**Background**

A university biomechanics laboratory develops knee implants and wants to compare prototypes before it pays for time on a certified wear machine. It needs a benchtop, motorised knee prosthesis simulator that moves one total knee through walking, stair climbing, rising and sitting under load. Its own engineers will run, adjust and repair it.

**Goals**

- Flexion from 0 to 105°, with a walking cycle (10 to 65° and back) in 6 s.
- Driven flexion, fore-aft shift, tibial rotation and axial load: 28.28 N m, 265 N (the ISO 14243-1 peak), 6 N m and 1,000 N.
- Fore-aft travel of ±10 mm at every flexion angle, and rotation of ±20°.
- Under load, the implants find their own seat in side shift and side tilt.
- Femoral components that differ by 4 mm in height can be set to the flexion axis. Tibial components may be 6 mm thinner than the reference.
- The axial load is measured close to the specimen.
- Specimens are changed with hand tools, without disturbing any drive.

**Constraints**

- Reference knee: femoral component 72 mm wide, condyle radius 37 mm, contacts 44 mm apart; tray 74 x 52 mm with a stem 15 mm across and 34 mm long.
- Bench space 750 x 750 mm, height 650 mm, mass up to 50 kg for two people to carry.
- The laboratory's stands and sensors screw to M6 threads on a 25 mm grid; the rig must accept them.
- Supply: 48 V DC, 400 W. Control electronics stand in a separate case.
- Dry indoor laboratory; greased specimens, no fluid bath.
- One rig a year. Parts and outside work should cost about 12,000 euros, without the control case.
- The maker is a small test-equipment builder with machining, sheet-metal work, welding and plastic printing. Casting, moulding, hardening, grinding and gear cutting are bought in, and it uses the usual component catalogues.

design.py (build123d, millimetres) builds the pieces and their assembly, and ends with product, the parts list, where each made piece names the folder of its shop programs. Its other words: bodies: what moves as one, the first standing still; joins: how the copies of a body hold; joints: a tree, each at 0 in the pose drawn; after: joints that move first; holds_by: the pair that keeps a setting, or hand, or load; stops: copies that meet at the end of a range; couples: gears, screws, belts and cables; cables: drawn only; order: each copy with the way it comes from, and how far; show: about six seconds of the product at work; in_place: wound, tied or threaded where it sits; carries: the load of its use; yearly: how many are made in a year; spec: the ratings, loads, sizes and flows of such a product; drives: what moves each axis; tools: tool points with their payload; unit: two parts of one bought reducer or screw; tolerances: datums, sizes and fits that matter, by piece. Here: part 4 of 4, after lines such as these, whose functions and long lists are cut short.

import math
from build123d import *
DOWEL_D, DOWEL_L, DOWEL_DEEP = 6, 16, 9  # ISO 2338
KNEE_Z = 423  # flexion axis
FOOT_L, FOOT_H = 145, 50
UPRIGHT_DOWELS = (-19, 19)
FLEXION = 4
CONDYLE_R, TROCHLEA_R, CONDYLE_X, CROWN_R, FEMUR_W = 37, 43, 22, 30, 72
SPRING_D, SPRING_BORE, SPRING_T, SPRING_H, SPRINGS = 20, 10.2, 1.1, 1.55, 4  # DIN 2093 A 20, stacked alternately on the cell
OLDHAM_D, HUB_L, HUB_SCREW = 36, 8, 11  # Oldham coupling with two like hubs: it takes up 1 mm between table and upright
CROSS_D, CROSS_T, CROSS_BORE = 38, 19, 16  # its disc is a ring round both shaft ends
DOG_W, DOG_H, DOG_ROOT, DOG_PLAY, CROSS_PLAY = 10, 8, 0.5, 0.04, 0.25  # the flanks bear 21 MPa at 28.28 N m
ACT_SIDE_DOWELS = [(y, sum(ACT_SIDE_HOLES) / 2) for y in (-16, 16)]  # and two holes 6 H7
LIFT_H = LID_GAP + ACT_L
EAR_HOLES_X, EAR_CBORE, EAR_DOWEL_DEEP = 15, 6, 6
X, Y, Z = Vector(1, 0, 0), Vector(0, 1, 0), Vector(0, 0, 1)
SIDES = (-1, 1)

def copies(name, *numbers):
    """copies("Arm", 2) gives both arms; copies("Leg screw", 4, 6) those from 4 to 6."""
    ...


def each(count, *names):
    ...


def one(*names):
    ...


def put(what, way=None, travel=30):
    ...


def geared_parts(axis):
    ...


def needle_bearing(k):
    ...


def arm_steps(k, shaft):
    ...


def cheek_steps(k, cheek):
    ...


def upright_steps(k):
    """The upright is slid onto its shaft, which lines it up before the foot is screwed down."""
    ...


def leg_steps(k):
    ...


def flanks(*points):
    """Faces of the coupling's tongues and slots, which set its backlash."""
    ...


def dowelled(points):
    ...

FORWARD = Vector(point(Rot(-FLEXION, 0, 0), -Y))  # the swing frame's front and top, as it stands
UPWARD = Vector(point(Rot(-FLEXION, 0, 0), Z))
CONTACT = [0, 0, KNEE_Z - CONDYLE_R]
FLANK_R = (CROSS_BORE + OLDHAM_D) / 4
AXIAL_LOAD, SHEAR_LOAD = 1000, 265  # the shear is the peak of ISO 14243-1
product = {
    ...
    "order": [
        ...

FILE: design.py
        {"group": "rotation drive", "steps": [
            put("Rotation sleeve-1"), put(copies("Steady insert", 2), -Y), put(geared_parts("Rotation"), Z, 140),
            put(copies("Gearhead wave washer", 4), -Z), put(copies("Gearhead screw", 4), -Z),
            put("Small pulley-1", -Z), put("Pulley set screw-1", -Y), put(copies("Steady screw", 2), -Y), put(copies("Steady nut", 2), -Y),
            put(one("Left post", "Right post"), -Y, 100), put(copies("Post wave washer", 4), Y), put(copies("Post bolt", 4), Y, 50), put(copies("Post nut", 4), -Y)]},
        # The endless belt is slipped over the lift first; the small pulley is lowered into its loop and drawn back in the slots
        put("@rotation drive", Z), {**put("Timing belt-1"), "in_place": "wound"}, put(copies("Post washer", 4), Z, 10), put(copies("Post screw", 4), Z, 20),
        {"group": "cup hub", "steps": [put("Cup hub-1"), put("Cup spline nut-1", -Z, 55), put(copies("Hub set screw", 2), -X, 15)]},
        put("@cup hub", Z, 65), put("Keeper screw-1", X, 20),
        *[put(c, Z) for c in [*one("Load cell", "Spring shim"), *copies("Overload spring", SPRINGS), "Hub lid-1"]],
        put("Tibial cup-1", Z, 80), put(copies("Cup wave washer", 4), Z, 40), put(copies("Cup screw", 4), Z, 55),
        put("Tray bed-1", Z, 35), put("Tibial implant-1", Z, 40),
        {"group": "gantry", "steps": [
            put("Frame plate-2"), put("Top washer-2", -FORWARD), put(copies("Frame bolt", 4) + one("Top bolt"), -FORWARD, 90),
            *arm_steps(1, "Drive shaft-1"), *arm_steps(2, "Idle shaft-1"), put("Pivot sleeve-1", FORWARD, 80), put("Yoke disc-2", FORWARD, 80),
            {"group": "yoke", "steps": [
                put("Yoke bar-1"), put(needle_bearing(3), FORWARD), put(needle_bearing(4), -FORWARD), *cheek_steps(1, "Left cheek-1"), *cheek_steps(2, "Right cheek-1"),
                # The glue of rods and bushes sets with both slide blocks on, so that they line each other up.
                {"group": "femur", "steps": [
                    put("Slide block-1"), put(one("Main rod", "Cross rod"), X),
                    {"group": "holder", "steps": [put("Femoral holder-1"), put(["Main bush-2", "Holder bush-2"], -X, 90), put(one("Main spacer", "Cross spacer"), -X, 60),
                                                  put(one("Main bush", "Holder bush"), -X, 45)]},
                    put("@holder", X, 120), put("Slide block-2", X), put("Femoral implant-1", -UPWARD, 60)]},
                put("@femur", -UPWARD, 85), *[put(f"Clamp {part}-{k}", s * X) for k, s in enumerate(SIDES, 1) for part in ("washer", "screw")]]},
            put("@yoke", FORWARD, 80), put("Yoke disc-1", FORWARD), put("Frame plate-1", FORWARD), put("Top washer-1", FORWARD), put(copies("Frame nut", 4) + one("Top nut"), FORWARD),
            *upright_steps(1), *upright_steps(2)]},
        put("@gantry", Z, 60), put(copies("Foot screw", 8), Z, 60), put(copies("Bearing set screw", 2), -Y),
        put("Drive key-1", FORWARD, 15), put("Coupling hub-2", -X), put("Drive set screw-2", FORWARD, 15),
        put(copies("Tie bar", 2), Z), *[step for k in (1, 2, 3, 4) for step in leg_steps(k)], put("Table top-1", Z, 15), put(copies("Table screw", 8), -Z, 15),
        {"group": "flexion drive", "steps": [put(geared_parts("Flexion")), put("Coupling hub-1", X), put("Drive set screw-1", UPWARD, 15), put("Coupling disc-1", X, 10)]},
        put("@flexion drive", -X), put(copies("Motor strap", 2), Z, 70), put(copies("Strap screw", 4), Z),
        put(each(4, "Motor plug", "Signal plug") + one("Load cell plug"), Z, 15), put(one("Spare cup", "Spare holder", "Spare tibial implant"), Z, 15),
        put("Frame pin-1", Z, 60),
    ],
    "show": [
        {"move": {"lift": -18}, "seconds": 0.7},
        {"move": {"slide": -14, "tibial rotation": -20}, "seconds": 0.7},
        {"move": {"slide": 0, "tibial rotation": 0, "flexion": 10 - FLEXION}, "seconds": 0.7},
        {"move": {"lift": 0}, "seconds": 0.7},
        {"move": {"flexion": 65 - FLEXION, "slide": -4, "tibial rotation": 5, "lift": -0.6}, "seconds": 1.2},
        {"move": {"flexion": 10 - FLEXION, "slide": 2, "tibial rotation": -2, "lift": -0.2}, "seconds": 1.2},
        {"move": {"flexion": 90 - FLEXION, "slide": -4, "tibial rotation": 5, "lift": -0.6}, "seconds": 1.4},
        {"move": {"flexion": 0, "slide": 0, "tibial rotation": 0, "lift": 0}, "seconds": 1.4},
    ],
    "tolerances": {
        "Coupling hub": flanks((FLANK_R, (DOG_W - DOG_PLAY) / 2, HUB_L + DOG_H / 2)),
        "Coupling disc": flanks((FLANK_R, DOG_W / 2, DOG_H / 2), (DOG_W / 2, FLANK_R, CROSS_T - DOG_H / 2)),
        "Lift bracket": dowelled([(EAR_DOWEL_DEEP / 2, y, LIFT_H + z) for y, z in ACT_SIDE_DOWELS]),
        "Foot": dowelled([(0, y, FOOT_H - DOWEL_L / 4) for y in UPRIGHT_DOWELS]),
        "Upright": dowelled([(0, y, DOWEL_L / 4) for y in UPRIGHT_DOWELS]),
    },
    "spec": {
        "grams": 35000,
        "volts": 48, "watts": 400,
        "loads": [{"on": "Femoral implant-1", "newtons": AXIAL_LOAD, "way": [0, 0, 1], "at": CONTACT},
                  {"on": "Femoral implant-1", "newtons": AXIAL_LOAD, "way": [0, -1, 0], "at": [CONDYLE_X, CONDYLE_R, KNEE_Z]},  # as at 90 degrees of flexion
                  {"on": "Tibial implant-1", "newtons": SHEAR_LOAD, "way": [0, 1, 0], "at": CONTACT},
                  {"joint": "flexion", "newton_metres": 28.28}, {"joint": "tibial rotation", "newton_metres": 6}],
    },
}
